**Background**

A hobby brand sells small radio-controlled aircraft to people aged 14 and over. Its customers want a first real helicopter for the living room or the sports hall. The brand needs a four-channel, fixed-pitch micro helicopter: the pilot controls lift, turn, and tilt fore-and-aft and sideways. A contract manufacturer will make 50,000 a year. The brand's handset and charger already exist.

**Goals**

- Hover for 0.08 h (4.8 minutes) on one charge, drawing 5.2 W on average at 3.7 V.
- Lift a 2 g accessory placed at the rotor's axis.
- Suit a pilot with little practice: calm in the hover is worth more than quick response.
- Let the owner change a rotor blade with a small screwdriver, and charge or disconnect the cell without tools.
- Cost no more than 14 US dollars ex works, with cell, without handset and charger.

**Constraints**

- Flying mass at most 35 g without the accessory.
- Main rotor disc at most 210 mm across; overall length at most 270 mm with the rotors turning.
- A main blade must give way unharmed to a finger that presses on its tip with 1 N. The same push sideways at the tail must do no harm.
- A landing at 0.5 m/s on a hard floor, level or one side first, must leave no lasting damage, with the accessory on board.
- Use indoors at 10 to 35 °C, from dry heated rooms to damp halls.
- Radio in the 2.4 GHz band, to match the handset.
- One lithium cell of 3.7 V, charged through a two-pole BT2.0 plug, to match the charger. The cell must have its own protection circuit and a UN 38.3 test summary for air freight.

# The design

**Lift and torque from a small disc**

I plan for 31 g, or 33 g with the accessory: 0.30 N and 0.32 N of weight. Two coaxial rotors would cancel each other's torque, but they need two main drives, nested shafts and a second head. I take one main rotor and a tail propeller. A shaft-driven tail would need bevel gears, a pitch slider and a third servo. The cost aim rules that out, so the tail gets its own small motor, steered by speed.

The disc is 186 mm across. Ideal hover power is T^1.5/√(2ρA) = 0.30^1.5/√(2 × 1.2 × 0.0272) = 0.64 W. I estimate 2,600 rpm on 4.8 mN m, which is 1.3 W at the mast, or twice the ideal. At 3,600 rpm lift grows by (3,600/2,600)² to 0.58 N, 1.8 times the loaded weight, and torque to 9.2 mN m.

A coreless motor of 8.5 x 20 mm is happiest fast, so I gear it 8:1, with 8 teeth on 64 at module 0.3. At full throttle it then turns at 28,800 rpm and gives 1.15 mN m. It runs free at 46,000 rpm and draws 4.5 A blocked, so it draws (1 − 28.8/46) × 4.5 = 1.7 A there. The mast drive is rated at 6 mN m and peaks at 11, so full throttle is for climbing, not cruising.

The tail axis sits 128 mm behind the mast, which leaves 14 mm between the two discs. It must push 4.8/128 = 0.04 N in the hover and 0.07 N at full throttle. A 42 mm propeller on a 6 x 15 mm motor should do it.

I estimate 1.4 A in the hover, nearly all of it for the two motors. In 0.08 h that is 112 mAh, so I buy a protected 150 mAh pouch cell. Everything at its peak draws 3.3 A, and the cell allows 3.75 A.

Balance settles the layout. The tail motor's 1.7 g at 128 mm is a moment of 216 g mm. The cell, 4.3 g at 33.5 mm, and the main motor, 5.65 g at 10.8 mm, give back 205. So both stand ahead of the mast, and the servos go behind it.

**A calm head for two small servos**

Servos acting straight on the blades would answer faster, but they would carry the blades' pitching loads. I let them tilt only two paddles on a flybar. The paddles tilt the bar, and the bar rocks the blade yoke. This is slow and steady, which suits a beginner.

Each 2 g servo swings a 4.5 mm horn by 18°, so its rod moves 1.4 mm. The swashplate's balls sit 7.5 mm from each tilt axis, which gives nearly 11° of tilt. The links stand at 6.3 mm on the ring and 5.6 mm on the flybar frame, so the paddles pitch about 12°. A servo's peak of 12 mN m puts 2.7 N on its rod.

The yoke rocks on two flanged bearings, 1 x 3 x 1 mm, set 5.6 mm apart. The peak torque of 11 mN m loads each with 2 N. Slotted legs on the hub drive the rotating ring; a pin in a fixed guide keeps the other ring from turning. The nylon centre ball has 0.08 mm of play in its acetal seat, because it swells in damp halls.

Each blade hangs on one shoulder screw and swings freely. It weighs about 0.8 g, centred 41 mm beyond the screw, which stands 9 mm from the mast. At 3,600 rpm the most that holds it out is 0.0008 × 377² × 0.009 × 0.041 = 0.042 N m. That is 0.5 N at the tip, so a 1 N finger folds it.

The mast is 2 mm hardened stainless steel in two 2 x 5 x 2.5 mm bearings, 14.5 mm apart. A blade tip pushed up with 1 N bends it with 93 N mm, or 120 MPa in the full round and at most about 350 at the hub's cross hole; hardened, it yields above 1,000. The gear's hub passes the lift to the lower bearing; a collar rests the rotor's weight on the upper one.

**Frame, boom and skids**

At 50,000 a year nearly everything structural can be moulded. One frame of glass-filled nylon carries bearings, motor, servos, boom, board and cell, which saves joints and assembly cost. Screwed plates would need no mould, but would add fasteners and let the gear centres wander. The frame is a 1 mm web with 6 mm wide chords, parted on its middle plane, with cores from above and below for the round seats.

The boom is a carbon tube, 2.5 mm outside and 1.5 mm inside, with the tail wires in its bore. A 1 N push at the tail stresses it to 100/1.34 = 75 MPa at the socket and bends it by about 1.7 mm.

The skids are plain nylon, so that they bend. While the rotor still carries the weight, 33 g at 0.5 m/s on one side only loads each of two struts with 1.2 N: 1.2 × 17/0.55 = 37 MPa, where damp nylon yields at about 45. They give 3.5 mm when damp and less when dry, and the band under the cell hangs 6.7 mm above the floor.

Blades, paddles, links and tail parts are nylon for toughness; gear, hub, yoke and rotating ring are acetal for running and for holding size. The canopy is blown from PETG, 0.4 mm thick, and springs over four pegs. A clear pane is glued inside it.

**Wires and assembly**

The battery plug is also the switch, which saves a part. The board's battery lead is pinched in a slot of the frame, which keeps an ordinary pull off its solder pads. Motors and servos plug into the board. A 31 mm aerial, a quarter wave at 2.4 GHz, lies in the nose.

Bearings go into the frame first, then the wired motor from above, with the swashplate guide screwed over it. The servos follow. The head is built complete on the mast and lowered through the bearings; the gear goes on from below and is pinned from the side, and the accessory clip snaps on below it. Then come the rods, which screw in or out of their ends to level the swashplate, the finished tail unit, board, skids, cell, canopy and blades. Changing the main motor is a bench job, because the guide and the swashplate's pin stand over it.

**Against the brief**

- Hover time and 5.2 W: 0.08 h at 1.4 A uses 75% of the cell. Time met on paper; to be tested. The power isn't shown: 1.4 A × 3.7 V = 5.2 W, which the motors' 1.0 and 0.4 A fill without board and servos. Their draw must be worked out, and weight or drive losses cut to make room.
- 2 g accessory: met on paper, with 1.8 times the lift needed; to be tested. Taped or tied to the frame it could reach the gear, and a mount moulded there would bar the gear's way from below. So an acetal clip snaps onto the tray's rear lip after the gear. Under its pad, below the mast, a 6 mm rubber band from the box, not in the model yet, holds an accessory up to 5 mm thick, clear of the gear and the battery lead. Clip and band weigh 0.18 g; I allow 0.2 g, as the hover already uses its whole 5.2 W. Their hold at the rotor's speeds is to be tested.
- Calm handling: to be tested. I estimate that the disc tilts at only about 45° a second, the price of this head.
- Blade change: met, one screw each. Charging and disconnecting: met, by hand at the plug.
- Cost: not costed. The tail motor, the plug as switch and the one-piece frame serve it, but parts and labour must be priced against the 14 dollars before release.
- Mass: 31 g estimated against 35; to be weighed.
- Rotor 186 mm against 210 and length 242 mm against 270: met.
- Finger on a blade tip: it folds at 0.5 N by calculation; the blow itself is to be tested. Nearer the root it takes more force. Pressed from above, the blade has no hinge and can only bend. Its neck, 3.5 x 1.5 mm, then sees 81/1.31 = 62 MPa, over the 45 of damp nylon: missed. The blade's inner 20 mm must be made thicker, which is to be tested too.
- Push at the tail: the boom holds, with 75 MPa where pultruded carbon bears over 500; its socket in the frame is to be tested.
- Landing: the struts hold by calculation; their glued roots are to be tested. A battery lead looped below its plug would hang only about 0.1 mm above the floor, touch in every landing and chafe its live wires. So the plug lies level, without a loop, ahead of the rear strut and 8.5 mm above the floor, over twice the 3.5 mm that the struts give.
- Dry and damp rooms: play is allowed for in the ball; to be tested. So are 10 and 35 °C, for the cell's voltage in the cold and the motors' heat in the warm.
- 2.4 GHz: the aerial is cut for it; the link with the handset is to be tested.
- BT2.0 plug and cell protection: met. The UN 38.3 summary must come from the cell's supplier.

Three other weak spots remain. Blade passing reaches 120 Hz at full throttle, close to where I expect the airframe's first resonance. That must be calculated before release, and the boom or frame stiffened if the two meet. The press fits differ by only hundredths of a millimetre, so the moulds will need tuning. The trimmers can be reached only with the canopy off.

design.py (build123d, millimetres) builds the pieces and their assembly, and ends with product, the parts list, where each made piece names the folder of its shop programs. Its other words: bodies: what moves as one, the first standing still; joins: how the copies of a body hold; joints: a tree, each at 0 in the pose drawn; after: joints that move first; holds_by: the pair that keeps a setting, or hand, or load; stops: copies that meet at the end of a range; loops: pins that close a linkage; couples: gears, screws, belts and cables; cables: drawn only; order: each copy with the way it comes from, and how far; show: about six seconds of the product at work; in_place: wound, tied or threaded where it sits; yearly: how many are made in a year; spec: the ratings, loads, sizes and flows of such a product; turn: leaves its place by turning; drives: what moves each axis; tools: tool points with their payload; balances: it walks, flies, swims or balances. Part 1 of 3:

FILE: design.py
"""Four-channel fixed-pitch micro helicopter. X points forward, Y left, Z up; the mast stands on the Z axis."""

import functools
import math
from bisect import bisect
from itertools import accumulate

from build123d import *


UP = (Align.CENTER, Align.CENTER, Align.MIN)
DOWN = (Align.CENTER, Align.CENTER, Align.MAX)

# Main drive
MODULE, GEAR_TEETH, PINION_TEETH, SHIFT, BACKLASH = 0.3, 64, 8, 0.3, 0.08
GEAR_Z, GEAR_WIDTH, GEAR_HUB_D, GEAR_RIM_D, GEAR_WEB, GEAR_HOLES, GEAR_HOLE_D = 16.6, 2, 4.2, 16, 1, 6, 4
PINION_WIDTH, PINION_PRESS = 4, 0.015  # pressed on flush with the shaft's end, it stands past both faces of the gear
MOTOR_X = MODULE * (GEAR_TEETH + PINION_TEETH) / 2
MAIN_MOTOR = dict(d=8.5, length=20, shaft=1.0, out=5, nose=3.0)  # coreless 8520
PINION_BORE = MAIN_MOTOR["shaft"] - PINION_PRESS
MAST_D, MAST_Z, MAST_LENGTH, MAST_FLAT, MAST_HOLE, MAST_CHAMFER = 2, 14.6, 46, 0.7, 0.85, 0.2
GEAR_FLAT_LENGTH, HUB_FLAT_LENGTH = 5.4, 3
CROSS_PIN_D, CROSS_PIN_LENGTH, GEAR_PIN_Z = 0.8, 4, 15.9  # through gear and hub: the helicopter hangs on them
MAST_BEARING = (2, 5, 2.5)  # MR52ZZ: bore, outside, width
BEARING_SPAN = 14.5
COLLAR_D, COLLAR_HEIGHT, NOSE_D, NOSE_HEIGHT, SET_SCREW_D, SET_SCREW_LENGTH = 6, 3.2, 3.1, 0.3, 1.6, 2
COLLAR_BORE, SET_SCREW_Z = 2.05, (COLLAR_HEIGHT + NOSE_HEIGHT) / 2

# Fits in the moulded pieces, on the diameter; the toolmaker tunes the close ones on the first shots
SNUG, PILOT_PRESS, SHAFT_PRESS = 0.04, 0.02, 0.03  # plain seats: of bearings and the mast, of plugs and the propeller, and of the flybar
RIB_PRESS, RIB_ROOM = 0.09, 0.16  # crush ribs and the room between them
RUN, GLUE, CLOSE, BALL_PLAY = 0.15, 0.1, 0.05, 0.02  # the control run has only the last two
MOTOR_PRESS, MOTOR_FLATS, TAIL_RIBS = 0.06, 4, 8  # the main motor's rings spring between their flats
LEAD_IN, FINE_LEAD_IN = 0.3, 0.15

# Frame, mostly under the canopy
DECK_Z, WEB, FLANGE, CHORD, RIB = 20.2, 1, 3.2, 6, 1  # the wide chords carry the boom sideways
TOP_Z = DECK_Z + BEARING_SPAN + MAST_BEARING[2]
BOSS_D, BOSS_HEIGHT, SHOULDER_D, MAST_WAY_D = 6.8, 3.4, 4.2, 2.8
MOTOR_RING_D, MOTOR_FLOOR, MOTOR_MOUTH, PINION_WAY_D = 10.3, 0.8, 36, 3.6
MOTOR_RINGS = ((DECK_Z - MOTOR_FLOOR, 25), (33.5, MOTOR_MOUTH))  # foot and top of each
MOTOR_TOP = DECK_Z + MAIN_MOTOR["length"]
GUIDE_X, GUIDE_DEPTH, GUIDE_SLOT, GUIDE_TOP, GUIDE_FLOOR, BRIDGE = 10.6, 2, 1.3, 55.5, 46.5, 2
COLUMN_X, GUIDE_EAR = (3.4, 6.3), 0.9  # the guide is screwed to this column, and its foot shuts the motor in
GUIDE_SCREW = (sum(COLUMN_X) / 2, (TOP_Z + MOTOR_TOP) / 2)
TRAY_X, TRAY_Z, TRAY_WIDTH, TRAY_THICK, KEEL, CELL_STOP = (15.4, 44), 13.6, 10, 1, 1.6, 3  # a lip at the tray's rear stops the cell
CANOPY_POSTS, POST_ROOT, POST_TIP_D, PEG_D, PEG_REACH = ((-4.3, 31.5, 13.8), (4.7, 31.5, 14.1)), (2.3, 5), 1.8, 1.1, 1.3  # x, z and the shoulder's y
LEAD_WINDOW_X, LEAD_WINDOW_Z = -12.4, 22  # front and foot of the window that the leads pass with their plugs on
LEAD_GRIP_X, LEAD_GRIP_Z, LEAD_GRIP = -10, 23.3, (2.4, 1)  # a slot, open to the window, pinches the battery lead, so that no pull reaches its pads
SCREW_D, SCREW_PILOT, SCREW_CLEAR, SCREW_HEAD, SCREW_HEAD_HEIGHT, SCREW_BOSS_D = 1.2, 0.95, 1.3, 2.3, 1, 3

# Landing gear
STRUT_X, STRUT_R, STRUT_D, STRUT_ROOT_Y, STRUT_BOSS_D, STRUT_BOSS_HALF = (-16, 18.3), 17, 1.8, 3.5, 3.6, 4.3
SKID_D, SKID_X, SKID_TIP_R, SKID_TIP_ANGLE, KNUCKLE_D = 1.8, (-21, 30.5), 7, 44, 2.3
SKID_Y, SKID_Z = STRUT_ROOT_Y + STRUT_R, KNUCKLE_D / 2
PEG_Z, PEG_LENGTH = SKID_Z + STRUT_R, 2.2  # each peg stops on the floor of its hole

# Boom and tail
BOOM_D, BOOM_BORE, BOOM_LENGTH, BOOM_RISE, BOOM_ROOT = 2.5, 1.5, 112, 6, (-19.5, 0, 24.6)
BOOM_NOTCH, WIRE_SLIT = (2, 0.8), 0.8  # a key in each socket enters a notch in the boom's right side; the tail wires enter the frame's socket by a slit
SOCKET_D, SOCKET_LENGTH, SOCKET_FLOOR = 4.2, 9, 1
TAIL_MOTOR = dict(d=6, length=15, shaft=0.8, out=4.5, nose=2.2)  # coreless 615
TAIL_ALONG, TAIL_ABOVE, TAIL_SLEEVE_D, TAIL_SLEEVE_Y, TAIL_SOCKET_LENGTH, TAIL_FACE_Y = 109.5, 5, 7.4, (-3, 5), 6, -5.5
TAIL_FINGER, TAIL_HOOK = 2, 0.8  # a finger on the sleeve hooks behind the motor and takes the thrust
PROP_HUB_D, PROP_HUB_LENGTH, PROP_Y, PROP_ANGLE, PROP_THICK = 3, 4.4, -8.6, 17, 0.6
PROP_ROWS = [(0.9, -0.9, 0.9, 0.4, -0.4), (3, -1.6, 1.8, 0.6, -0.7), (7, -3.1, 3.7, 0.9, -1.1), (12, -3.2, 3.8, 0.7, -0.9), (17, -2.6, 3.1, 0.5, -0.6), (21, -1.9, 2.3, 0.3, -0.3)]  # radius, leading and trailing edge across, and their heights

# Servos: 2 g sub-micro, the upper with its horn to the left, the lower to the right
SERVO_X, SERVO_Z, SERVO_RANGE = -12, {1: 37.2, -1: 30.8}, 18
SERVO_CASE_X, SERVO_CASE_Y, SERVO_THICK, SERVO_EAR, SERVO_EAR_THICK = (-12, 3.2), (-8.7, 4.3), 6.2, 2.8, 0.8
SERVO_HOLES = (SERVO_CASE_X[0] - SERVO_EAR / 2, SERVO_CASE_X[1] + SERVO_EAR / 2)
SPLINE_D, SPLINE_ROOT_D, SPLINE_TEETH, SPLINE_LENGTH, SPLINE_Y = 2.2, 1.8, 15, 1.5, (2.5, 6.4)
HORN_R, HORN_Y, HORN_THICK, HORN_HUB_D, HORN_FLOOR, HORN_SCREW_LENGTH = 4.5, 6.25, 0.8, 3.8, 0.6, 3
WIRE_D, WIRE_BEND_R, WIRE_TAIL = 0.6, 0.75, 2
WIRE_PITCH, WIRE_THREAD, WIRE_ENGAGED, WIRE_PILOT = 0.15, 3.6, 2.6, 0.52  # each rod forms its own tight thread in its rod end, and is screwed in or out to level the swashplate

# Swashplate and ball links
SWASH_Z, SWASH_TILT, SWASH_BEARING, SWASH_BEARING_DROP = 50.2, 10, (6, 10, 2.5), 5.2  # MR106, open
CATCH_BEAD, CATCH_HOOK, CATCH_HEIGHT, CATCH_ARC, CATCHES = 0.15, 0.25, 0.5, 30, 3  # a bead snaps under the bearing's inner ring, hooks over its outer ring
SWASH_D, SWASH_LIP, SWASH_LIP_D, SWASH_ARM_WIDTH, SWASH_ARM_R = 11.6, 0.7, 9, 1.6, 8.8
SWASH_BALL_XY = -SERVO_X - HORN_R
SWASH_BALL_R, SWASH_ARMS = SWASH_BALL_XY * math.sqrt(2), (135, 225)
GUIDE_PIN_D, GUIDE_PIN_R = 1, 13
RING_D, RING_TOP, RING_BORE, RING_MOUTH, RING_BALL_R, RING_STUD_D = 7, 1.2, 4.4, 4.5, 6.3, 1.3
CENTRE_SEAT_D, CENTRE_PLAY, CENTRE_BALL_HEIGHT, CENTRE_MOUTH = 4.02, 0.08, 2.4, 3.86  # the nylon ball stays free when it swells in damp air
CENTRE_BALL_D = CENTRE_SEAT_D - CENTRE_PLAY
BALL_D, BALL_TIP, BALL_MOUTH, NECK_D, NECK_FLARE, EYE_D, EYE_THICK, LINK_SHANK = 2, 0.55, 1.92, 1.1, 10, 3.2, 0.9, 1  # each ball ends in a flat
STEM_D, STEM_ROOT, STEM_LENGTH, STEM_DEPTH = 1.8, 1.3, 5.5, 3.2

# Rotor head, in its own frame: X along the blades, Y along the flybar
HEAD_Z, HEAD_TURN, BLADE_LAG, FEATHER = 64.9, 12, 9, 12
HEAD_BEARING, HEAD_BEARING_FLANGE = (1, 3, 1), (3.8, 0.3)  # F681: bore, outside, width; diameter and width of its flange
HUB_D, HUB_Z, HUB_PIN_Z, SADDLE = 4.4, 57.4, 59.1, 1.1
CHEEK_X, CHEEK_D, PIVOT_D = (2.6, 3.4), 4.6, HEAD_BEARING[0]
BEARING_X = CHEEK_X[0] - HEAD_BEARING_FLANGE[1]  # the bearings' inner faces
DRIVER_X, DRIVER_WIDTH, DRIVER_ARM, DRIVER_SLOT = (4.05, 4.85), 3, 1, (-1.4, 1.8)  # the slot's ends lie below and above the ring's studs
YOKE_WIDTH, YOKE_WAIST, YOKE_TOP, YOKE_JAW, YOKE_RAIL, YOKE_ROOF, YOKE_BACK = 4.4, 6.8, 2.5, 2.7, 0.3, 1.6, (5, 7.1)  # heights from the feathering axis
YOKE_BARREL_D, YOKE_NOSE_D, YOKE_ROOM, END_PLAY, LINK_ROOM = 2.6, 1.6, 0.2, 0.02, (7.25, 3.5)  # a link's eye passes the end of its ball in this room
BLADE_SCREW_R, BLADE_ROOT_D, BLADE_ROOT_THICK, LAG_PLAY = 9, 3.6, 1.8, 0.1
BLADE_SHANK_D, BLADE_SHANK_LENGTH, BLADE_THREAD_LENGTH, BLADE_HEAD_HEIGHT = 1.6, 2.8, 2.6, 0.8  # the screw's shoulder stops on the lower jaw, so the blade stays free
JAW_GAP = BLADE_ROOT_THICK + LAG_PLAY
BLADE_HEAD_Z = BLADE_SHANK_LENGTH - JAW_GAP / 2
FLYBAR_D, FLYBAR_DROP, FLYBAR_SPAN, FLYBAR_TUBE_D = 1, 1.6, 77, 2.5
FLYBAR_FLAT, FLYBAR_GRIP, FLYBAR_NOTCH, FLYBAR_CHAMFER = 0.3, 8, 1.6, 0.1  # flats in one plane set the pitch of paddles and frame, and their shoulders the places
CAGE_INSIDE, CAGE_BAR, CAGE_THICK, CAGE_BALL_R, CAGE_BOSS_D, CAGE_BOSS_TOP = (3.75, YOKE_WAIST / 2 + CLOSE), 0.8, 1, 5.6, 3, 2.3
CAGE_SCREW_Y = CAGE_INSIDE[1] + CAGE_BOSS_D / 2
PADDLE_SPAN, PADDLE_NOSE, PADDLE_CHORD, PADDLE_THICK, PADDLE_EDGE, PADDLE_CORNER = 17, 3.3, 13.4, 2.2, 0.5, 3
PADDLE_SKIN, PADDLE_POCKETS = 0.6, ((-9, -1.1), (1.1, 2.5))  # the underside is cored out, so that the flybar answers quickly
FLYBAR_LENGTH = FLYBAR_SPAN - 2 * (PADDLE_SPAN - FLYBAR_GRIP)
BLADE_THICK, CAMBER = 0.65, 0.07
# Blade sections: distance from the screw, leading and trailing edge across, their heights, thickness
BLADE_NECK = [(0.6, -1.6, 1.6, 0, 0, 1.5), (3, -1.7, 1.8, 0, -0.1, 1.5), (7, -2.2, 3.2, 0.2, -0.7, 1.2), (15, -2.8, 8, 0.6, -2.8, 0.8), (22, -3, 13, 1, -5.2, BLADE_THICK)]
BLADE_SPAN = [BLADE_NECK[-1], *[(*row, BLADE_THICK) for row in ((35, -3, 12, 2, -3.4), (48, -3, 11, 3, -1.6), (61, -3, 9.9, 3.9, 0.2), (74, -3, 8.8, 4.7, 2))]]
BLADE_TIP = [BLADE_SPAN[-1], *[(*row, BLADE_THICK) for row in ((78, -2.9, 7.8, 4.9, 2.6), (81, -2.4, 5.9, 5.1, 3.5), (83, -1.6, 3.6, 5.2, 4.3), (84, -0.8, 1.6, 5.3, 4.9))]]
FLYBAR_Z = HEAD_Z - FLYBAR_DROP
LINK_LENGTH = math.hypot(FLYBAR_Z - SWASH_Z, RING_BALL_R - CAGE_BALL_R)
LINK_LEAN = math.degrees(math.atan2(RING_BALL_R - CAGE_BALL_R, FLYBAR_Z - SWASH_Z))

# Canopy sections: x, half width, bottom, top, height of the widest line, fullness above and below it
CANOPY_ROWS = [(-17, 13.6, 11.5, 49.8, 26, 3.5, 3), (0, 14.6, 7.6, 48.4, 23, 3.3, 3), (14, 15, 6.2, 45.6, 21, 3.1, 3), (22, 15, 5.9, 44, 20, 2.9, 3), (31, 14.9, 5.8, 42.9, 19.5, 2.6, 3),
               (40, 14.5, 5.9, 40.5, 19.5, 2.5, 3), (47, 13.7, 6.5, 37.5, 20, 2.5, 3), (52, 12.4, 8.1, 34.9, 20.5, 2.6, 3), (56, 10.2, 11.8, 31.8, 21.5, 2.6, 2.8), (59, 6.4, 17.2, 28.3, 22.8, 2.5, 2.5), (60.5, 1.6, 22, 25, 23.5, 2, 2)]
CANOPY_WALL, BEAD_WIDTH, BEAD_HEIGHT, PARTING_LEAN, GLUE_FILM = 0.4, 1.6, 0.2, 0.05, 0.04
# Its trim line, from the front of the rotor opening round the rear to the chin, and its window: x, z and corner radius
CANOPY_TRIM = [(21, 50, 0), (20.5, 42.4, 2), (12, 41, 20), (-14.6, 40.8, 2), (-14.2, 27, 16), (-3, 17, 16), (28.5, 17.2, 2), (31, 15, 2), (32.5, 10, 1.5), (48, 8.6, 1.6), (48, 2, 0)]
WINDOW_TRIM = [(31.5, 48, 0), (31.5, 41.2, 2), (15.5, 36.6, 9), (13.2, 27.2, 1.6), (28, 22.8, 25), (44, 22.6, 18), (56, 28.2, 4), (58, 48, 0)]
WINDOW_FOOT, WINDOW_REAR, WINDOW_FRONT = 21.4, 12.2, 57.6  # the pane laps 1.2 mm or more behind the opening
WINDOW_NOTCH = [(8, 14, 0), (21, 9.4, 14), (33, 0, 5), (21, -9.4, 14), (8, -14, 0)]  # its rear edge, seen from above
CANOPY_HOLE = PEG_D + 0.1  # two in each side take the pegs of the frame's posts

# Board and cell
BOARD_Y, BOARD_THICK = -FLANGE / 2, 0.8
BOARD_OUTLINE = [(16.8, 20.4), (20.8, 20.4), (20.8, 15.6), (41, 15.6), (41, 36.4), (38.5, 38.6), (16.8, 38.6)]
BOARD_HOLES = [(22.6, 17.4), (39.2, 17.4)]
BOARD_RESTS, REST_D, HOOP_DEPTH = [(31.4, 37.2), (37.8, 36)], 2.4, 2.4  # on a hoop of the frame behind the board
CELL_X, CELL_SIZE = 18, (31, 12, 6.2)
BAND_SECTION, BAND_SPREAD = (1, 0.7), 2.6
HOOK_X, HOOK_D, HOOK_REACH = 24.5, 1.4, 8.6  # a peg on each side of the tray takes an end of the band
HOOK_Z = TRAY_Z + HOOK_D / 2

# Accessory clip, on the tray's stop
PAD, PAD_EAR, PAD_THICK = (3, 3), (0.8, 5), 0.8  # half sizes along x and y, under the mast; a rubber band hooks over the ears
CLIP_HALF, CLIP_SOLE, CLIP_LEG, CLIP_FINGER, CLIP_FINGER_Y = 3.2, 0.8, 1, 0.7, 1.5
CLIP_SPINE = (1.4, 7, 0.6)  # width, the x from which it deepens, and its rise above the pad

# Wiring. The board's plugs and sockets are 1.25 mm PicoBlade, 53047 and 51021; the cell's are 2 mm BT2.0
PIN_PITCH, PIN_OFFSET, SOCKET_END, SOCKET_DEPTH, SOCKET_HEIGHT, SOCKET_WALL, SOCKET_POCKET, PLUG_HEIGHT = 1.25, 0.45, 1.5, 3.2, 4.2, 0.5, 3.2, 4.2
PLUG_TOP, IN_LINE_LENGTH, POWER_PITCH = SOCKET_HEIGHT - SOCKET_POCKET + PLUG_HEIGHT, 7.2, 2
BOARD_SOCKETS = {"main motor": (27, 17.7, 2, -1), "tail motor": (20, 30.4, 2, 1), "left servo": (33.4, 17.7, 3, -1), "right servo": (20.6, 35.2, 3, 1)}  # x and z of the pins' middle, pins, side
BATTERY_PADS, BATTERY_PAD_PITCH, AERIAL_PAD = (30.6, 22), 4.2, (39.6, 19.9)
BATTERY_PLUG = (-5.4, -12.3, 11)  # where the board's lead enters it; plugged together, so that the circuit is closed; it lies level, well above the floor
LEAD_TIE = (10.4, -9.45, 11, 209, 0)  # place, heading and climb
BATTERY_WIRE, MOTOR_WIRE, FINE_WIRE, CELL_LEAD_Z, CELL_LEAD_PITCH = 1.1, 0.8, 0.5, 11, 1.6
AERIAL_BEND, AERIAL_RUN, AERIAL_CURL = 3, 6, 6.5
TAG_PITCH, TAG_HEIGHT = 5, 0.9  # the main motor's solder tags


def side_plane(y=0.0):
    """The plane of the side view at y: its own x is X, its own y is Z, and it faces right."""
    return Plane.XZ.offset(-y)


def span(x0, x1, z0, z1):
    """A rectangle from x0 to x1 and from z0 to z1."""
    return Pos((x0 + x1) / 2, (z0 + z1) / 2) * Face.make_rect(abs(x1 - x0), abs(z1 - z0))


def rounded_outline(corners):
    """A face through corners (x, y, radius)."""
    with BuildSketch() as outline:
        Polygon(*[c[:2] for c in corners], align=None)
        for x, y, radius in corners:
            if radius:
                fillet(outline.vertices().sort_by_distance((x, y, 0))[0], radius)
    return outline.sketch


def tooth_outline(teeth, shift, thinner):
    """Involute teeth of 20 degrees, one centred on X."""
    pitch, angle = MODULE * teeth / 2, math.radians(20)
    base, root, tip = pitch * math.cos(angle), pitch - MODULE * (1.25 - shift), pitch + MODULE * (1 + shift)
    involute = lambda a: math.tan(a) - a
    half = lambda r: (MODULE * (math.pi / 2 + 2 * shift * math.tan(angle)) - thinner) / (2 * pitch) + involute(angle) - involute(math.acos(min(base / r, 1)))
    at = lambda r, a: Vector(r * math.cos(a), r * math.sin(a))
    radii, edges = [max(base, root) + (tip - max(base, root)) * k / 3 for k in range(4)], []
    for k in range(teeth):
        mid, step = 2 * math.pi * k / teeth, 2 * math.pi / teeth
        rise, fall = [at(r, mid - half(r)) for r in radii], [at(r, mid + half(r)) for r in radii[::-1]]
        edges += [Edge.make_spline(rise), Edge.make_line(rise[-1], fall[0]), Edge.make_spline(fall), Edge.make_line(at(root, mid + half(root)), at(root, mid + step - half(root)))]
        if root < base:
            edges += [Edge.make_line(at(root, mid - half(root)), rise[0]), Edge.make_line(fall[-1], at(root, mid + half(root)))]
    return Face(Wire(edges))


def wing_camber(x, lead, trail, lead_z, trail_z, thick):
    """Three points on the middle line of a wing section; a thick root is flat."""
    bow = CAMBER * (trail - lead) if thick < 1.4 else 0.01
    return [Vector(x, lead, lead_z), Vector(x, (lead + trail) / 2, (lead_z + trail_z) / 2 + bow), Vector(x, trail, trail_z)]


def wing_section(*row):
    """A cambered plate across X."""
    top, under = ([point + Vector(0, 0, way * row[-1] / 2) for point in wing_camber(*row)] for way in (1, -1))
    return Face(Wire([Edge.make_spline(top), Edge.make_line(top[2], under[2]), Edge.make_spline(under[::-1]), Edge.make_line(under[0], top[0])]))


def ball_stud(root, centre, shank_d=None):
    """A link ball along X, on a neck that thickens toward its root, or to a plain shank."""
    throat, flare = centre - math.sqrt(BALL_D**2 - NECK_D**2) / 2, math.tan(math.radians(NECK_FLARE))
    neck = [(throat - (shank_d - NECK_D) / 2 / flare, shank_d / 2), (root, shank_d / 2)] if shank_d else [(root, NECK_D / 2 + (throat - root) * flare)]
    with BuildPart() as stud:
        with BuildSketch():
            with Locations((centre, 0)):
                Circle(BALL_D / 2)
            Polygon((root, 0), (centre, 0), (throat, NECK_D / 2), *neck, align=None)
            add(span(root, centre + BALL_TIP, 0, BALL_D), mode=Mode.INTERSECT)
        revolve(axis=Axis.X)
    return stud.part


def seat_height(ball, mouth):
    """How far a ball's seat reaches from its middle to each mouth."""
    return math.sqrt(ball**2 - mouth**2) / 2


def ball_seat():
    """The seat in a link's eye, with a lead-in at each mouth, as a body to cut away."""
    lip, face, mouth = seat_height(BALL_D + BALL_PLAY, BALL_MOUTH), EYE_THICK / 2, BALL_MOUTH / 2
    with BuildPart(mode=Mode.PRIVATE) as seat:
        with BuildSketch(Plane.XZ):
            with BuildLine():
                Polyline((mouth, lip), (mouth + face - lip, face), (0, face), (0, -face), (mouth + face - lip, -face), (mouth, -lip))
                ThreePointArc((mouth, -lip), ((BALL_D + BALL_PLAY) / 2, 0), (mouth, lip))
            make_face()
        revolve(axis=Axis.Z)
    return seat.part


def flatted(d, flat):
    """A round section with a flat on the side of +X."""
    with BuildSketch(mode=Mode.PRIVATE) as section:
        Circle(d / 2)
        add(span(flat, d, -d, d), mode=Mode.SUBTRACT)
    return section.sketch


def ribbed(d, ribs=4):
    """The bore for a pressed pin or can of diameter d: it crushes the flats, and the room between them spares the wall."""
    with BuildSketch(mode=Mode.PRIVATE) as bore:
        Circle((d + RIB_ROOM) / 2)
        RegularPolygon((d - RIB_PRESS) / 2, ribs, major_radius=False, rotation=180 / ribs, mode=Mode.INTERSECT)
    return bore.sketch


def main_motor_bore():
    """Its flats lie on the diagonals, off the web and the hoop, so that the rings give evenly and the gears keep their centres."""
    with BuildSketch(mode=Mode.PRIVATE) as bore:
        Circle((MAIN_MOTOR["d"] + RIB_ROOM) / 2)
        RegularPolygon((MAIN_MOTOR["d"] - MOTOR_PRESS) / 2, MOTOR_FLATS, major_radius=False, mode=Mode.INTERSECT)
    return bore.sketch


def lead_in(d, mouth, inward, size=LEAD_IN):
    """The chamfer at the mouth of a seat, as a body to cut away."""
    return Solid.make_cone(d / 2 + size, d / 2, size, Plane(mouth, z_dir=inward))


def socket_windows():
    """The boom's socket opens to the left and the right in turn, so that the mould halves form its slanted bore: middle, length, bore and side of each window"""
    third = SOCKET_LENGTH / 3
    return [(SOCKET_FLOOR / 2 + 0.15, SOCKET_FLOOR + 0.3, BOOM_BORE, 1), *[(-(k + 0.5) * third, third, BOOM_D + GLUE, way) for k, way in enumerate((1, -1, 1))]]


def boom_key(way):
    """The key that clocks the boom, on the floor of a socket that opens along X, to the side of way."""
    length, width = BOOM_NOTCH[0] - RUN, BOOM_NOTCH[1] - PILOT_PRESS
    return Solid.make_box(length, BOOM_D / 2 + GLUE - BOOM_BORE / 2, width, Plane((min(0, way * length), -BOOM_D / 2 - GLUE, -width / 2)))


def canopy_post(shoulder):
    """Reaches along Y to a shoulder and a peg on each side; its tall root keeps the canopy from nodding at the rotor's speed."""
    with BuildPart(mode=Mode.PRIVATE) as post:
        for y, (width, height) in ((-shoulder, (POST_TIP_D, POST_TIP_D)), (0, POST_ROOT), (shoulder, (POST_TIP_D, POST_TIP_D))):
            with BuildSketch(side_plane(y)):
                Ellipse(width / 2, height / 2)
        loft(ruled=True)
        Cylinder(PEG_D / 2, 2 * (shoulder + PEG_REACH), rotation=(90, 0, 0))
        chamfer([post.edges().sort_by(Axis.Y)[end] for end in (0, -1)], LEAD_IN)
    return post.part


def make_frame():
    rear, front = (SERVO_X + x for x in SERVO_CASE_X)
    sill, crown = SERVO_Z[-1] - SERVO_THICK / 2 - RUN, SERVO_Z[1] + SERVO_THICK / 2
    rear_post, front_post = (rear - RUN - SERVO_EAR, rear - RUN), (front + RUN, front + RUN + SERVO_EAR)
    motor_rear, motor_front, motor_seat = MOTOR_X - MAIN_MOTOR["d"] / 2, MOTOR_X + MAIN_MOTOR["d"] / 2, MAIN_MOTOR["d"] - MOTOR_PRESS
    tray_top, mast_room, window_rear = TRAY_Z + TRAY_THICK, MAST_BEARING[1] / 2 + 0.2, BOOM_ROOT[0] + SOCKET_FLOOR
    heel, knee, toe = (rear_post[0], 23.6), (STRUT_X[0], PEG_Z), (-11, DECK_Z)
    (rear_screw, _), (front_screw, _), keel_top = *BOARD_HOLES, BOARD_HOLES[0][1] + 1
    with BuildPart() as frame:
        with BuildSketch(side_plane()):  # web
            Polygon(heel, knee, toe, (-mast_room, DECK_Z), (-mast_room, TOP_Z), (front_post[1], TOP_Z), (front_post[1], sill), (rear_post[0], sill), align=None)
            add(span(mast_room, motor_rear + 0.5, DECK_Z, TOP_Z))
            add(rounded_outline([(window_rear, LEAD_WINDOW_Z, 1), (LEAD_WINDOW_X, LEAD_WINDOW_Z, 0.4), (LEAD_WINDOW_X, sill - RIB - 0.6, 0.6), (window_rear, sill - RIB - 0.6, 0.3)]), mode=Mode.SUBTRACT)
            with Locations((LEAD_GRIP_X - LEAD_GRIP[0] / 2, LEAD_GRIP_Z)):
                SlotOverall(2 * LEAD_GRIP[0], LEAD_GRIP[1], mode=Mode.SUBTRACT)
        extrude(amount=WEB / 2, both=True)
        with BuildSketch(side_plane()):  # servo posts, and the column for the guide
            add([span(*rear_post, sill - RIB, crown), span(*front_post, sill - RIB, crown), span(*COLUMN_X, TOP_Z - RIB, MOTOR_TOP)])
        extrude(amount=FLANGE / 2, both=True)
        with BuildSketch(side_plane()):  # sill, decks and lower chord
            add([span(rear_post[0], motor_rear + 0.5, sill - RIB, sill), span(front_post[1], motor_rear + 0.5, TOP_Z - RIB, TOP_Z), span(toe[0], motor_rear + 0.5, DECK_Z, DECK_Z + RIB)])
            Polygon(heel, knee, toe, (toe[0], toe[1] + RIB), (knee[0], knee[1] + 1.2 * RIB), (heel[0], heel[1] + 1.2 * RIB), align=None)
        extrude(amount=CHORD / 2, both=True)
        with BuildSketch(side_plane()):  # nose bracket and keel
            Polygon((motor_front + 0.3, DECK_Z + 4), (motor_front + 0.3, DECK_Z), (TRAY_X[0], tray_top - 0.2), (TRAY_X[1] - 1, tray_top - 0.2), (front_screw, keel_top),
                    (front_screw - 3, tray_top + KEEL), (rear_screw + 3, tray_top + KEEL), (rear_screw, keel_top), (STRUT_X[1], DECK_Z), (motor_front + 1.2, DECK_Z + 4), align=None)
        extrude(amount=WEB * 0.8, both=True)
        with BuildSketch(side_plane(-WEB * 0.8)):  # hoop that backs the board under its trimmers
            rest_x, hoop_top = BOARD_RESTS[1][0], BOARD_OUTLINE[-1][1]
            add(rounded_outline([(motor_front + 0.2, BOARD_HOLES[1][1], 0), (motor_front + 0.2, hoop_top, 1.5), (rest_x + RIB / 2, hoop_top, 3), (rest_x + RIB / 2, BOARD_HOLES[1][1], 0)]))
            add(span(motor_front, motor_front + 2 * RIB, TRAY_Z, MOTOR_RINGS[1][0]), mode=Mode.SUBTRACT)
            add(rounded_outline([(motor_front + 0.2 + RIB, BOARD_HOLES[1][1], 0), (motor_front + 0.2 + RIB, hoop_top - RIB, 0.5), (rest_x - RIB / 2, hoop_top - RIB, 2), (rest_x - RIB / 2, BOARD_HOLES[1][1], 0)]), mode=Mode.SUBTRACT)
        extrude(amount=HOOP_DEPTH, dir=(0, 1, 0))
        with BuildSketch(side_plane()):  # tray for the cell, with its stop
            add([span(*TRAY_X, TRAY_Z, tray_top), span(TRAY_X[0], TRAY_X[0] + RIB, TRAY_Z - CELL_STOP, TRAY_Z)])
        extrude(amount=TRAY_WIDTH / 2, both=True, taper=0.6)
        with BuildSketch(side_plane()):  # pegs for the rubber band
            with Locations((HOOK_X, HOOK_Z)):
                Circle(HOOK_D / 2)
        extrude(amount=HOOK_REACH, both=True, taper=0.5)
        with Locations((0, 0, DECK_Z), (0, 0, TOP_Z - BOSS_HEIGHT)):
            Cylinder(BOSS_D / 2, BOSS_HEIGHT, align=UP)
        for foot, top in MOTOR_RINGS:
            with Locations((MOTOR_X, 0, foot)):
                Cylinder(MOTOR_RING_D / 2, top - foot, align=UP)
        with Locations(BOOM_PLACE * Pos(SOCKET_FLOOR, 0, 0) * Rot(0, -90, 0)):
            Cylinder(SOCKET_D / 2, SOCKET_LENGTH + SOCKET_FLOOR, align=UP)
        with BuildSketch(side_plane()):  # bosses for the struts
            with Locations(*[(x, PEG_Z) for x in STRUT_X]):
                Circle(STRUT_BOSS_D / 2)
        extrude(amount=STRUT_BOSS_HALF, both=True, taper=1)
        for x, z, shoulder in CANOPY_POSTS:
            with Locations((x, 0, z)):
                add(canopy_post(shoulder))
        with BuildSketch(side_plane()):  # bosses for the board
            with Locations(*BOARD_HOLES):
                Circle(SCREW_BOSS_D / 2)
            with Locations(*BOARD_RESTS):
                Circle(REST_D / 2)
        extrude(amount=FLANGE / 2, both=True)
        with BuildSketch(side_plane()):
            with Locations(*BOARD_HOLES, GUIDE_SCREW, *[(SERVO_X + x, z) for x in SERVO_HOLES for z in SERVO_Z.values()]):
                Circle(SCREW_PILOT / 2)
        extrude(amount=FLANGE / 2, both=True, mode=Mode.SUBTRACT)
        for x, way in ((x, way) for x in STRUT_X for way in (1, -1)):  # blind holes for the struts' pegs
            with Locations(Plane((x, way * STRUT_BOSS_HALF, PEG_Z), z_dir=(0, way, 0))):
                Cylinder((STRUT_D + GLUE) / 2, STRUT_BOSS_HALF - STRUT_ROOT_Y + PEG_LENGTH + STRUT_D / 2, align=DOWN, mode=Mode.SUBTRACT)
            add(lead_in(STRUT_D + GLUE, (x, way * STRUT_BOSS_HALF, PEG_Z), (0, -way, 0), FINE_LEAD_IN), mode=Mode.SUBTRACT)
        with Locations((0, 0, DECK_Z)):
            Cylinder(MAST_WAY_D / 2, TOP_Z - DECK_Z, align=UP, mode=Mode.SUBTRACT)
        with Locations((0, 0, DECK_Z), (0, 0, TOP_Z - BOSS_HEIGHT)):
            Cylinder(SHOULDER_D / 2, BOSS_HEIGHT, align=UP, mode=Mode.SUBTRACT)
        with Locations((0, 0, DECK_Z), (0, 0, DECK_Z + BEARING_SPAN)):  # seats of the two MR52ZZ bearings
            Cylinder((MAST_BEARING[1] - SNUG) / 2, MAST_BEARING[2], align=UP, mode=Mode.SUBTRACT)
        extrude(Pos(MOTOR_X, 0, DECK_Z) * main_motor_bore(), MAIN_MOTOR["length"], mode=Mode.SUBTRACT)  # seat of the 8520 motor, which goes in from above down to the floor
        with Locations((MOTOR_X, 0, DECK_Z)):
            Cylinder(PINION_WAY_D / 2, MOTOR_FLOOR, align=DOWN, mode=Mode.SUBTRACT)
        with Locations((MOTOR_X, 0, MOTOR_MOUTH)):
            Cylinder(motor_seat / 2 + LEAD_IN, MAIN_MOTOR["length"], align=UP, mode=Mode.SUBTRACT)
        add([lead_in(MAST_BEARING[1] - SNUG, (0, 0, DECK_Z), (0, 0, 1)), lead_in(MAST_BEARING[1] - SNUG, (0, 0, TOP_Z), (0, 0, -1)),
             lead_in(motor_seat, (MOTOR_X, 0, MOTOR_MOUTH), (0, 0, -1))], mode=Mode.SUBTRACT)
        with Locations(BOOM_PLACE * Rot(0, -90, 0)):
            Cylinder((BOOM_D + GLUE) / 2, SOCKET_LENGTH, align=UP, mode=Mode.SUBTRACT)
            Cylinder(BOOM_BORE / 2, 2 * SOCKET_FLOOR + 0.6, mode=Mode.SUBTRACT)
        for x, length, bore, way in socket_windows():
            with Locations(BOOM_PLACE * Pos(x, way * SOCKET_D / 2, 0)):
                Box(length, SOCKET_D, bore, mode=Mode.SUBTRACT)
        with Locations(BOOM_PLACE * Pos(-SOCKET_LENGTH / 2, SOCKET_D / 2, 0)):
            Box(SOCKET_LENGTH, SOCKET_D, WIRE_SLIT, mode=Mode.SUBTRACT)
        add(BOOM_PLACE * lead_in(BOOM_D + GLUE, (-SOCKET_LENGTH, 0, 0), (1, 0, 0), FINE_LEAD_IN), mode=Mode.SUBTRACT)
        add(BOOM_PLACE * boom_key(-1))
    return frame.part


def make_accessory_clip():
    """Straddles the cell's stop from below and hooks over the tray; a rubber band on its ears holds the accessory under the mast."""
    rear, front = TRAY_X[0] - CLOSE / 2, TRAY_X[0] + RIB + CLOSE / 2
    sole, hook, tip = TRAY_Z - CELL_STOP - CLOSE / 2, TRAY_Z + TRAY_THICK + CLOSE / 2, TRAY_X[0] + CATCH_HOOK
    foot, root, (width, knee, rise) = sole - CLIP_SOLE, PAD[0] - 0.5, CLIP_SPINE
    with BuildPart() as clip:
        with BuildSketch(side_plane()):  # sole, and the leg between the stop and the cell
            add([span(rear - CLIP_FINGER, front + CLIP_LEG, foot, sole), span(front, front + CLIP_LEG, foot, TRAY_Z - 0.2)])
        extrude(amount=CLIP_HALF, both=True)
        with BuildSketch(side_plane()):  # spine
            Polygon((root, TRAY_Z - PAD_THICK), (knee, TRAY_Z - PAD_THICK), (rear, foot), (rear, TRAY_Z + rise), (root, TRAY_Z + rise), align=None)
        extrude(amount=width / 2, both=True)
        with BuildSketch(side_plane(CLIP_FINGER_Y), side_plane(-CLIP_HALF)):  # fingers, one on each side of the nose bracket
            Polygon((rear - CLIP_FINGER, foot), (rear, foot), (rear, hook), (tip, hook), (tip, hook + 0.2), (rear, hook + 0.6), (rear - CLIP_FINGER, hook + 0.6), align=None)
        extrude(amount=CLIP_HALF - CLIP_FINGER_Y, dir=(0, 1, 0))
        with BuildSketch(Plane.XY.offset(TRAY_Z - PAD_THICK)):  # pad and ears
            add([span(-x, x, -y, y) for x, y in (PAD, PAD_EAR)])
        extrude(amount=PAD_THICK, dir=(0, 0, 1))
    return clip.part


def make_swash_guide():
    """Its slot keeps the swashplate from turning; its foot lies on the motor's back, between the tags."""
    rear, front = GUIDE_X - GUIDE_DEPTH / 2, GUIDE_X + GUIDE_DEPTH / 2
    with BuildPart() as guide:
        with BuildSketch(side_plane()):
            add(rounded_outline([(COLUMN_X[0], MOTOR_TOP, 0), (front, MOTOR_TOP, 0), (front, GUIDE_TOP, 0.6), (rear, GUIDE_TOP, 0.6), (rear, MOTOR_TOP + BRIDGE, 0.8), (COLUMN_X[0], MOTOR_TOP + BRIDGE, 0.6)]))
        extrude(amount=FLANGE / 2, both=True)
        with BuildSketch(side_plane(FLANGE / 2)):  # ear for the screw
            add(rounded_outline([(COLUMN_X[0], TOP_Z + RUN, 0.6), (COLUMN_X[1], TOP_Z + RUN, 0.6), (COLUMN_X[1], MOTOR_TOP + BRIDGE, 0), (COLUMN_X[0], MOTOR_TOP + BRIDGE, 0.6)]))
            with Locations(GUIDE_SCREW):
                Circle(SCREW_CLEAR / 2, mode=Mode.SUBTRACT)
        extrude(amount=GUIDE_EAR, dir=(0, 1, 0))
        with BuildSketch(Plane.YZ.offset(rear)):
            side = [(GUIDE_SLOT / 2, GUIDE_FLOOR), (GUIDE_SLOT / 2, GUIDE_TOP - 3 * LEAD_IN), (GUIDE_SLOT / 2 + LEAD_IN, GUIDE_TOP)]
            Polygon(*side, *[(-y, z) for y, z in side[::-1]], align=None)
        extrude(amount=GUIDE_DEPTH, mode=Mode.SUBTRACT)
    return guide.part


def make_right_skid():
    """Lies on the chord of its struts: the runner along X, the struts bowed toward +Z."""
    upright = Plane((0, 0, 0), x_dir=(1, 0, 0), z_dir=(0, -1, 1))
    chord, inward = STRUT_R * math.sqrt(2), Vector(0, 1, -1).normalized()
    with BuildPart() as skid:
        with BuildLine(upright) as runner:
            Line((SKID_X[0], 0), (SKID_X[1], 0))
            JernArc((SKID_X[1], 0), (1, 0), SKID_TIP_R, SKID_TIP_ANGLE)
        with BuildSketch(Plane.YZ.offset(SKID_X[0])):
            Circle(SKID_D / 2)
        sweep(path=runner.line)
        fillet(skid.edges().filter_by(GeomType.CIRCLE).filter_by(lambda e: e.radius < SKID_D).sort_by(Axis.X)[0], 0.5)
        for x in STRUT_X:
            with BuildSketch(Plane((x, 0, 0), z_dir=(0, 1, 1))):
                Circle(STRUT_D / 2 - 0.01)
            revolve(axis=Axis(Vector(x, 0, 0) + inward * STRUT_R, (-1, 0, 0)), revolution_arc=90)
            with Locations(Plane((x, chord, 0), z_dir=inward)):
                Cylinder(STRUT_D / 2 - 0.01, PEG_LENGTH, align=UP)
                with Locations((0, 0, PEG_LENGTH)):
                    Sphere(STRUT_D / 2 - 0.01, 0, 90, align=UP)
            with Locations((x, 0, 0)):
                Sphere(KNUCKLE_D / 2, rotation=(0, 90, 0))
    return skid.part


def make_left_skid():
    with BuildPart() as skid:
        add(mirror(make_right_skid(), Plane.XZ, mode=Mode.PRIVATE))
    return skid.part


def make_mast():
    with BuildPart() as mast:
        Cylinder(MAST_D / 2, MAST_LENGTH, align=UP)
        chamfer(mast.edges().filter_by(GeomType.CIRCLE), MAST_CHAMFER)
        with BuildSketch(side_plane()):  # flats for the gear and the hub
            add([span(MAST_FLAT, MAST_D, 0, GEAR_FLAT_LENGTH), span(MAST_FLAT, MAST_D, MAST_LENGTH - HUB_FLAT_LENGTH, MAST_LENGTH)])
        extrude(amount=MAST_D, both=True, mode=Mode.SUBTRACT)
        with Locations((0, 0, GEAR_PIN_Z - MAST_Z), (0, 0, HUB_PIN_Z - MAST_Z)):
            Cylinder(MAST_HOLE / 2, 2 * MAST_D, rotation=(0, 90, 0), mode=Mode.SUBTRACT)
    return mast.part


def make_main_gear():
    foot, top = MAST_Z - GEAR_Z, DECK_Z - GEAR_Z
    with BuildPart() as gear:
        extrude(tooth_outline(GEAR_TEETH, -SHIFT, BACKLASH), GEAR_WIDTH, dir=(0, 0, 1))
        with Locations((0, 0, (GEAR_WIDTH + GEAR_WEB) / 2), (0, 0, (GEAR_WIDTH - GEAR_WEB) / 2 - GEAR_WIDTH)):
            Cylinder(GEAR_RIM_D / 2, GEAR_WIDTH, align=UP, mode=Mode.SUBTRACT)
        with Locations((0, 0, foot)):
            Cylinder(GEAR_HUB_D / 2, top - foot - NOSE_HEIGHT, align=UP)
            Cylinder(NOSE_D / 2, top - foot, align=UP)  # bears the lift on the lower bearing's inner ring
        with PolarLocations((GEAR_RIM_D + GEAR_HUB_D) / 4, GEAR_HOLES):
            Hole(GEAR_HOLE_D / 2)
        with BuildSketch(Plane.XY.offset(foot)):
            Circle((MAST_D - SNUG) / 2)
        extrude(amount=top - foot, mode=Mode.SUBTRACT)
        add(lead_in(MAST_D - SNUG, (0, 0, top), (0, 0, -1), FINE_LEAD_IN), mode=Mode.SUBTRACT)
        with Locations((MAST_FLAT + 0.25, 0, foot)):
            Box(0.5, MAST_D, GEAR_FLAT_LENGTH - 0.4, align=UP)
        extrude(Pos(0, 0, GEAR_PIN_Z - GEAR_Z) * (Plane.YZ * ribbed(CROSS_PIN_D)), GEAR_HUB_D, both=True, mode=Mode.SUBTRACT)
    return gear.part


def make_pinion():
    with BuildPart() as pinion:
        extrude(tooth_outline(PINION_TEETH, SHIFT, 0), PINION_WIDTH, dir=(0, 0, 1))
        Hole(PINION_BORE / 2)
        add(lead_in(PINION_BORE, (0, 0, PINION_WIDTH), (0, 0, -1), FINE_LEAD_IN), mode=Mode.SUBTRACT)
    return pinion.part


def make_collar():
    with BuildPart() as collar:
        with Locations((0, 0, NOSE_HEIGHT)):
            Cylinder(COLLAR_D / 2, COLLAR_HEIGHT - NOSE_HEIGHT, align=UP)
        Cylinder(NOSE_D / 2, NOSE_HEIGHT, align=UP)
        Hole(COLLAR_BORE / 2)
        with Locations(Plane((0, 0, SET_SCREW_Z), z_dir=(0, -1, 0))):
            Cylinder(SET_SCREW_D / 2, COLLAR_D, align=UP, mode=Mode.SUBTRACT)
    return collar.part


def make_centre_ball():
    with BuildPart() as ball:
        Sphere(CENTRE_BALL_D / 2)
        Box(CENTRE_BALL_D, CENTRE_BALL_D, CENTRE_BALL_HEIGHT, mode=Mode.INTERSECT)
        Hole((MAST_D + CLOSE) / 2)
        add([lead_in(MAST_D + CLOSE, (0, 0, way * CENTRE_BALL_HEIGHT / 2), (0, 0, -way), FINE_LEAD_IN) for way in (1, -1)], mode=Mode.SUBTRACT)
    return ball.part


def make_swash_ring():
    """The rotating ring; its origin is the centre of the ball."""
    bore, _, width = SWASH_BEARING
    seat, foot = CENTRE_SEAT_D / 2, -SWASH_BEARING_DROP
    lip, edge = CENTRE_MOUTH / 2, seat_height(2 * seat, CENTRE_MOUTH)
    with BuildPart() as ring:
        with BuildSketch(Plane.XZ):
            with BuildLine():
                Polyline((lip, edge), (RING_BORE / 2, RING_TOP), (RING_D / 2 - 0.3, RING_TOP), (RING_D / 2, RING_TOP - 0.3), (RING_D / 2, foot + width), ((bore + SNUG) / 2, foot + width),
                         ((bore + SNUG) / 2, foot), (bore / 2 + CATCH_BEAD, foot), (bore / 2 + CATCH_BEAD, foot - 0.1), (bore / 2 - 0.05, foot - CATCH_HEIGHT), (RING_MOUTH / 2, foot - CATCH_HEIGHT),
                         (RING_BORE / 2 - 0.05, -RING_TOP - 0.4), (lip, -edge))
                ThreePointArc((lip, -edge), (seat, 0), (lip, edge))
            make_face()
        revolve(axis=Axis.Z)
        with PolarLocations(0, 2):
            add(ball_stud(RING_D / 2 - 0.3, RING_BALL_R, RING_STUD_D))
    return ring.part


def at_catches(section):
    """A section in the plane XZ, turned about Z along each of the swashplate's hooks."""
    with BuildPart(mode=Mode.PRIVATE) as sector:
        revolve(section, Axis.Z, CATCH_ARC)
    return [Rot(0, 0, (k + 0.5) * 360 / CATCHES - CATCH_ARC / 2) * sector.part for k in range(CATCHES)]


def make_swashplate():
    """The fixed ring, with two ball arms and the guide pin; its origin is the centre of the ball."""
    _, outside, width = SWASH_BEARING
    floor, rim = -SWASH_BEARING_DROP, width + CATCH_HEIGHT - SWASH_BEARING_DROP
    seat, nib = (outside - SNUG) / 2, outside / 2 - CATCH_HOOK
    with BuildPart() as arm:
        with BuildSketch(Plane.XZ):
            Polygon((SWASH_D / 2 - 0.4, floor), (SWASH_D / 2 + 0.8, floor), (SWASH_ARM_R, rim), (SWASH_ARM_R, 0.8), (SWASH_ARM_R - 1.3, 0.8), (SWASH_ARM_R - 1.3, rim + 0.2), (SWASH_D / 2 + 0.6, rim - 0.8), (SWASH_D / 2 - 0.4, rim - 0.8), align=None)
        extrude(amount=SWASH_ARM_WIDTH / 2, both=True)
    with BuildPart() as plate:
        with Locations((0, 0, floor - SWASH_LIP)):
            Cylinder(SWASH_D / 2, SWASH_LIP + width + CATCH_HEIGHT, align=UP)
        chamfer(plate.edges().sort_by(Axis.Z)[0], 0.3)
        with Locations(*[Rot(0, 0, a) for a in (0, *SWASH_ARMS)]):
            add(arm.part)
        with Locations(*[Rot(0, 0, a) for a in SWASH_ARMS]):
            add(ball_stud(SWASH_ARM_R - 0.3, SWASH_BALL_R))
        with Locations(Plane((SWASH_ARM_R - 0.3, 0, 0), z_dir=(1, 0, 0))):
            Cylinder(GUIDE_PIN_D / 2, GUIDE_PIN_R - SWASH_ARM_R + 0.3, align=UP)
        with Locations((0, 0, floor)):  # seat of the MR106 bearing
            Cylinder(seat, width + CATCH_HEIGHT, align=UP, mode=Mode.SUBTRACT)
            Cylinder(SWASH_LIP_D / 2, SWASH_LIP, align=DOWN, mode=Mode.SUBTRACT)
        add(lead_in(2 * seat, (0, 0, rim), (0, 0, -1)), mode=Mode.SUBTRACT)
        with BuildSketch(Plane.XZ, mode=Mode.PRIVATE) as hook:
            Polygon((nib, floor + width), (seat + 0.4, floor + width), (seat + 0.4, rim), (seat + 0.1, rim), (nib, floor + width + 0.1), align=None)
        add(at_catches(hook.sketch))
        add(at_catches(Plane.XZ * span(SWASH_LIP_D / 2 - 0.1, seat, floor - SWASH_LIP, floor)), mode=Mode.SUBTRACT)  # windows for the steel under the hooks
    return plate.part


def make_head_link():
    """Lies flat, one eye at the origin and the other along X."""
    with BuildPart() as link:
        with BuildSketch():
            with Locations((0, 0), (LINK_LENGTH, 0)):
                Circle(EYE_D / 2)
            add(span(0, LINK_LENGTH, -LINK_SHANK / 2, LINK_SHANK / 2))
            fillet(vertices().filter_by(lambda v: abs(abs(v.Y) - LINK_SHANK / 2) < 0.01), 1)
        extrude(amount=EYE_THICK / 2, both=True)
        with Locations((0, 0, 0), (LINK_LENGTH, 0, 0)):
            add(ball_seat(), mode=Mode.SUBTRACT)
    return link.part


def make_rod_end():
    """Lies flat, its eye at the origin and its stem along X."""
    with BuildPart() as end:
        Cylinder(EYE_D / 2, EYE_THICK)
        with BuildSketch():
            Polygon((STEM_ROOT, 0), (STEM_LENGTH, 0), (STEM_LENGTH, STEM_D / 2), (STEM_LENGTH - STEM_DEPTH, STEM_D / 2), (STEM_ROOT, EYE_THICK / 2 - 0.05), align=None)
        revolve(axis=Axis.X)
        add(ball_seat(), mode=Mode.SUBTRACT)
        with Locations(Plane((STEM_LENGTH, 0, 0), z_dir=(1, 0, 0))):
            Cylinder(WIRE_PILOT / 2, STEM_DEPTH, align=DOWN, mode=Mode.SUBTRACT)
    return end.part


def pushrod_top(side):
    return SWASH_Z - SERVO_Z[side] - STEM_LENGTH + WIRE_ENGAGED


def pushrod(side):
    """A wire with a Z-bend and a threaded end; its origin is the middle of the horn's hole, and it rises on the side of +X."""
    half = SWASH_BALL_XY - HORN_Y
    with BuildPart() as rod:
        with BuildLine(Plane.XZ) as path:
            FilletPolyline((-half, -WIRE_TAIL), (-half, 0), (half, 0), (half, pushrod_top(side)), radius=WIRE_BEND_R)
        with BuildSketch(Plane((-half, 0, -WIRE_TAIL))):
            Circle(WIRE_D / 2)
        sweep(path=path.line)
    return rod.part


def make_short_pushrod():
    return pushrod(1)


def make_long_pushrod():
    return pushrod(-1)


def make_hub():
    """Its origin lies on the feathering axis. Its cheeks carry the yoke's bearings, its saddle stops the yoke, and its two slotted legs drive the swash ring."""
    foot, turn, studs = HUB_Z - HEAD_Z, math.radians(FEATHER), SWASH_Z - HEAD_Z
    saddle = -(FLYBAR_DROP + FLYBAR_TUBE_D / 2) / math.cos(turn) - HUB_D / 2 * math.tan(turn)
    under_flange, slot = -HEAD_BEARING_FLANGE[0] / 2 - YOKE_ROOM, (RING_STUD_D + CLOSE) / 2
    with BuildPart() as hub:
        with Locations((0, 0, foot)):
            Cylinder(HUB_D / 2, saddle - foot, align=UP)
        with BuildSketch(side_plane()):  # saddle and cheeks
            side = [(CHEEK_X[0] - SADDLE, saddle), (CHEEK_X[0], under_flange), (CHEEK_X[0], 0), (CHEEK_X[1], 0), (CHEEK_X[1], saddle), (CHEEK_X[1] - SADDLE, saddle - SADDLE)]
            Polygon(*side[::-1], *[(-x, z) for x, z in side], align=None)
        extrude(amount=HUB_D / 2, both=True)
        with BuildSketch(Plane.YZ.offset(CHEEK_X[0]), Plane.YZ.offset(-CHEEK_X[1])):
            Circle(CHEEK_D / 2)
        extrude(amount=CHEEK_X[1] - CHEEK_X[0])
        with BuildSketch(side_plane()):  # legs
            side = [(DRIVER_X[0], foot, 0.3), (DRIVER_X[0], studs + DRIVER_SLOT[0], 0), (DRIVER_X[1], studs + DRIVER_SLOT[0], 0), (DRIVER_X[1], foot + DRIVER_ARM, 1)]
            add(rounded_outline([*side, *[(-x, z, r) for x, z, r in side[::-1]]]))
        extrude(amount=DRIVER_WIDTH / 2, both=True)
        with BuildSketch(Plane.YZ):  # their slots
            side = [(slot + LEAD_IN, studs + DRIVER_SLOT[0]), (slot, studs + DRIVER_SLOT[0] + LEAD_IN), (slot, studs + DRIVER_SLOT[1])]
            Polygon(*side, *[(-y, z) for y, z in side[::-1]], align=None)
        extrude(amount=DRIVER_X[1], both=True, mode=Mode.SUBTRACT)
        Cylinder((HEAD_BEARING[1] - SNUG) / 2, 2 * CHEEK_X[1], rotation=(0, 90, 0), mode=Mode.SUBTRACT)  # seats of the two F681 bearings
        add([lead_in(HEAD_BEARING[1] - SNUG, (way * CHEEK_X[0], 0, 0), (way, 0, 0), FINE_LEAD_IN / 2) for way in (1, -1)], mode=Mode.SUBTRACT)
        top = MAST_Z + MAST_LENGTH - HEAD_Z
        extrude(Pos(0, 0, top) * flatted(MAST_D - SNUG, MAST_FLAT - SNUG / 2), foot - top, mode=Mode.SUBTRACT)
        add(lead_in(MAST_D - SNUG, (0, 0, foot), (0, 0, 1)), mode=Mode.SUBTRACT)
        with Locations((0, 0, foot)):
            Cylinder((MAST_D - SNUG) / 2, LEAD_IN, align=UP, mode=Mode.SUBTRACT)
        extrude(Pos(0, 0, HUB_PIN_Z - HEAD_Z) * (Plane.YZ * ribbed(CROSS_PIN_D)), HUB_D / 2, both=True, mode=Mode.SUBTRACT)
    return hub.part

def yoke_outline():
    with BuildSketch(mode=Mode.PRIVATE) as outline:
        reach, radius, waist = BLADE_SCREW_R - CHEEK_X[1], YOKE_WIDTH / 2, YOKE_WAIST / 2
        lean = math.atan2(waist, reach) - math.asin(radius / math.hypot(reach, waist))
        x, y = BLADE_SCREW_R + radius * math.sin(lean), radius * math.cos(lean)
        with BuildLine():
            for way in (1, -1):
                Polyline((x, way * y), (CHEEK_X[1], way * waist), (-CHEEK_X[1], way * waist), (-x, way * y))
                ThreePointArc((way * x, y), (way * (BLADE_SCREW_R + radius), 0), (way * x, -y))
        make_face()
    return outline.sketch


def cheek_windows():
    """The yoke's openings for the hub's cheeks, seen from above."""
    half = CHEEK_D / 2 + YOKE_ROOM
    return [span(way * FLYBAR_TUBE_D / 2, way * (CHEEK_X[1] + YOKE_ROOM), -half, half) for way in (1, -1)]


def make_yoke():
    """Its origin lies on the feathering axis. Two rails pass the hub's cheeks; between these it touches only the bearings' inner rings."""
    reach, shoulder = BLADE_SCREW_R + YOKE_WIDTH / 2, BEARING_X - END_PLAY
    with BuildPart() as yoke:
        with BuildSketch(side_plane()):
            add(span(-reach, reach, YOKE_RAIL, YOKE_TOP))
            for way in (1, -1):
                add(span(way * YOKE_BACK[0], way * reach, -YOKE_JAW, YOKE_TOP))
                add(span(way * YOKE_BACK[1], way * reach, -JAW_GAP / 2, JAW_GAP / 2), mode=Mode.SUBTRACT)
            add(span(-FLYBAR_TUBE_D / 2, FLYBAR_TUBE_D / 2, -FLYBAR_DROP, YOKE_TOP))
            with Locations((0, -FLYBAR_DROP)):
                Circle(FLYBAR_TUBE_D / 2)
        extrude(amount=YOKE_WAIST / 2, both=True)
        extrude(yoke_outline(), 2 * YOKE_JAW, both=True, mode=Mode.INTERSECT)
        extrude(cheek_windows(), 2 * YOKE_JAW, both=True, mode=Mode.SUBTRACT)
        with BuildSketch(side_plane()):  # room for the links
            add([span(way * CHEEK_X[1], way * LINK_ROOM[0], -YOKE_JAW, YOKE_ROOF) for way in (1, -1)])
        extrude(amount=LINK_ROOM[1] / 2, both=True, mode=Mode.SUBTRACT)
        with BuildSketch():  # barrel for the pin
            side = [(shoulder, 0), (shoulder, YOKE_NOSE_D / 2), (shoulder - (YOKE_BARREL_D - YOKE_NOSE_D) / 2, YOKE_BARREL_D / 2)]
            Polygon(*side, *[(-x, r) for x, r in side[::-1]], align=None)
        revolve(axis=Axis.X)
        extrude(Plane.YZ * ribbed(PIVOT_D), BEARING_X, both=True, mode=Mode.SUBTRACT)
        with Locations((0, 0, -FLYBAR_DROP)):
            Cylinder((FLYBAR_D + CLOSE) / 2, YOKE_WAIST, rotation=(90, 0, 0), mode=Mode.SUBTRACT)
        add([lead_in(FLYBAR_D + CLOSE, (0, way * YOKE_WAIST / 2, -FLYBAR_DROP), (0, -way, 0), FINE_LEAD_IN) for way in (1, -1)], mode=Mode.SUBTRACT)
        with GridLocations(2 * BLADE_SCREW_R, 0, 2, 1):
            Cylinder((BLADE_SHANK_D + CLOSE) / 2, YOKE_TOP, align=UP, mode=Mode.SUBTRACT)
            Cylinder(SCREW_PILOT / 2, YOKE_JAW, align=DOWN, mode=Mode.SUBTRACT)
            with Locations((0, 0, BLADE_HEAD_Z)):
                Cylinder((SCREW_HEAD + 2 * GLUE) / 2, YOKE_TOP, align=UP, mode=Mode.SUBTRACT)
    return yoke.part


def make_flybar_frame():
    """Its origin lies on the flybar's axis; a set screw in each boss bears on a flat of the bar."""
    x, y = CAGE_INSIDE
    with BuildPart() as cage:
        with BuildSketch():
            RectangleRounded(2 * (x + CAGE_BAR), 2 * (y + CAGE_BAR), 0.7 + CAGE_BAR)
            RectangleRounded(2 * x, 2 * y, 0.7, mode=Mode.SUBTRACT)
        extrude(amount=CAGE_THICK / 2, both=True)
        with BuildSketch(side_plane(y), side_plane(-y - CAGE_BOSS_D)):
            Circle(FLYBAR_TUBE_D / 2)
        extrude(amount=CAGE_BOSS_D, dir=(0, 1, 0))
        with GridLocations(0, 2 * CAGE_SCREW_Y, 1, 2):
            Cylinder(CAGE_BOSS_D / 2 - CLOSE, CAGE_BOSS_TOP, align=UP)
            Cylinder(SET_SCREW_D / 2, CAGE_BOSS_TOP, align=UP, mode=Mode.SUBTRACT)
        with PolarLocations(0, 2):
            add(ball_stud(x + CAGE_BAR - 0.3, CAGE_BALL_R))
        Cylinder((FLYBAR_D + CLOSE) / 2, 2 * (y + CAGE_BOSS_D), rotation=(90, 0, 0), mode=Mode.SUBTRACT)
        add([lead_in(FLYBAR_D + CLOSE, (0, way * (y + CAGE_BOSS_D), 0), (0, -way, 0), FINE_LEAD_IN) for way in (1, -1)], mode=Mode.SUBTRACT)
    return cage.part


def make_flybar():
    """Lies along Z, its flats toward +Y."""
    end = FLYBAR_LENGTH / 2
    with BuildPart() as bar:
        Cylinder(FLYBAR_D / 2, FLYBAR_LENGTH)
        chamfer(bar.edges().filter_by(GeomType.CIRCLE), FLYBAR_CHAMFER)
        with BuildSketch(Plane.YZ):
            for way in (1, -1):
                add([span(FLYBAR_FLAT, FLYBAR_D, way * (end - FLYBAR_GRIP), way * end), span(FLYBAR_FLAT, FLYBAR_D, way * CAGE_SCREW_Y - FLYBAR_NOTCH / 2, way * CAGE_SCREW_Y + FLYBAR_NOTCH / 2)])
        extrude(amount=FLYBAR_D, both=True, mode=Mode.SUBTRACT)
    return bar.part


def paddle_section():
    half, tail = PADDLE_THICK / 2, PADDLE_NOSE - PADDLE_CHORD
    with BuildSketch(side_plane(), mode=Mode.PRIVATE) as section:
        with BuildLine():
            EllipticalCenterArc((0, 0), PADDLE_NOSE, half, start_angle=-90, arc_size=180)
            for way in (1, -1):
                TangentArc((0, way * half), (tail, way * PADDLE_EDGE / 2), tangent=(-1, 0))
            Line((tail, PADDLE_EDGE / 2), (tail, -PADDLE_EDGE / 2))
        make_face()
    return section.sketch


def paddle_cut(inset=0.0):
    """The inner trailing corner, which is cut back."""
    tail, root = PADDLE_NOSE - PADDLE_CHORD - 1, inset - PADDLE_SPAN
    return rounded_outline([(tail, root + PADDLE_CORNER + 0.4, 0), (tail, root - 1, 0), (-1.5, root - 1, 0), (-1.5, root, 0)])


def paddle_pockets():
    """The pockets' outlines, seen from above."""
    with BuildSketch(mode=Mode.PRIVATE) as pockets:
        add([span(*x, PADDLE_SKIN - PADDLE_SPAN, -PADDLE_SKIN) for x in PADDLE_POCKETS])
        add(paddle_cut(PADDLE_SKIN), mode=Mode.SUBTRACT)
    return pockets.sketch
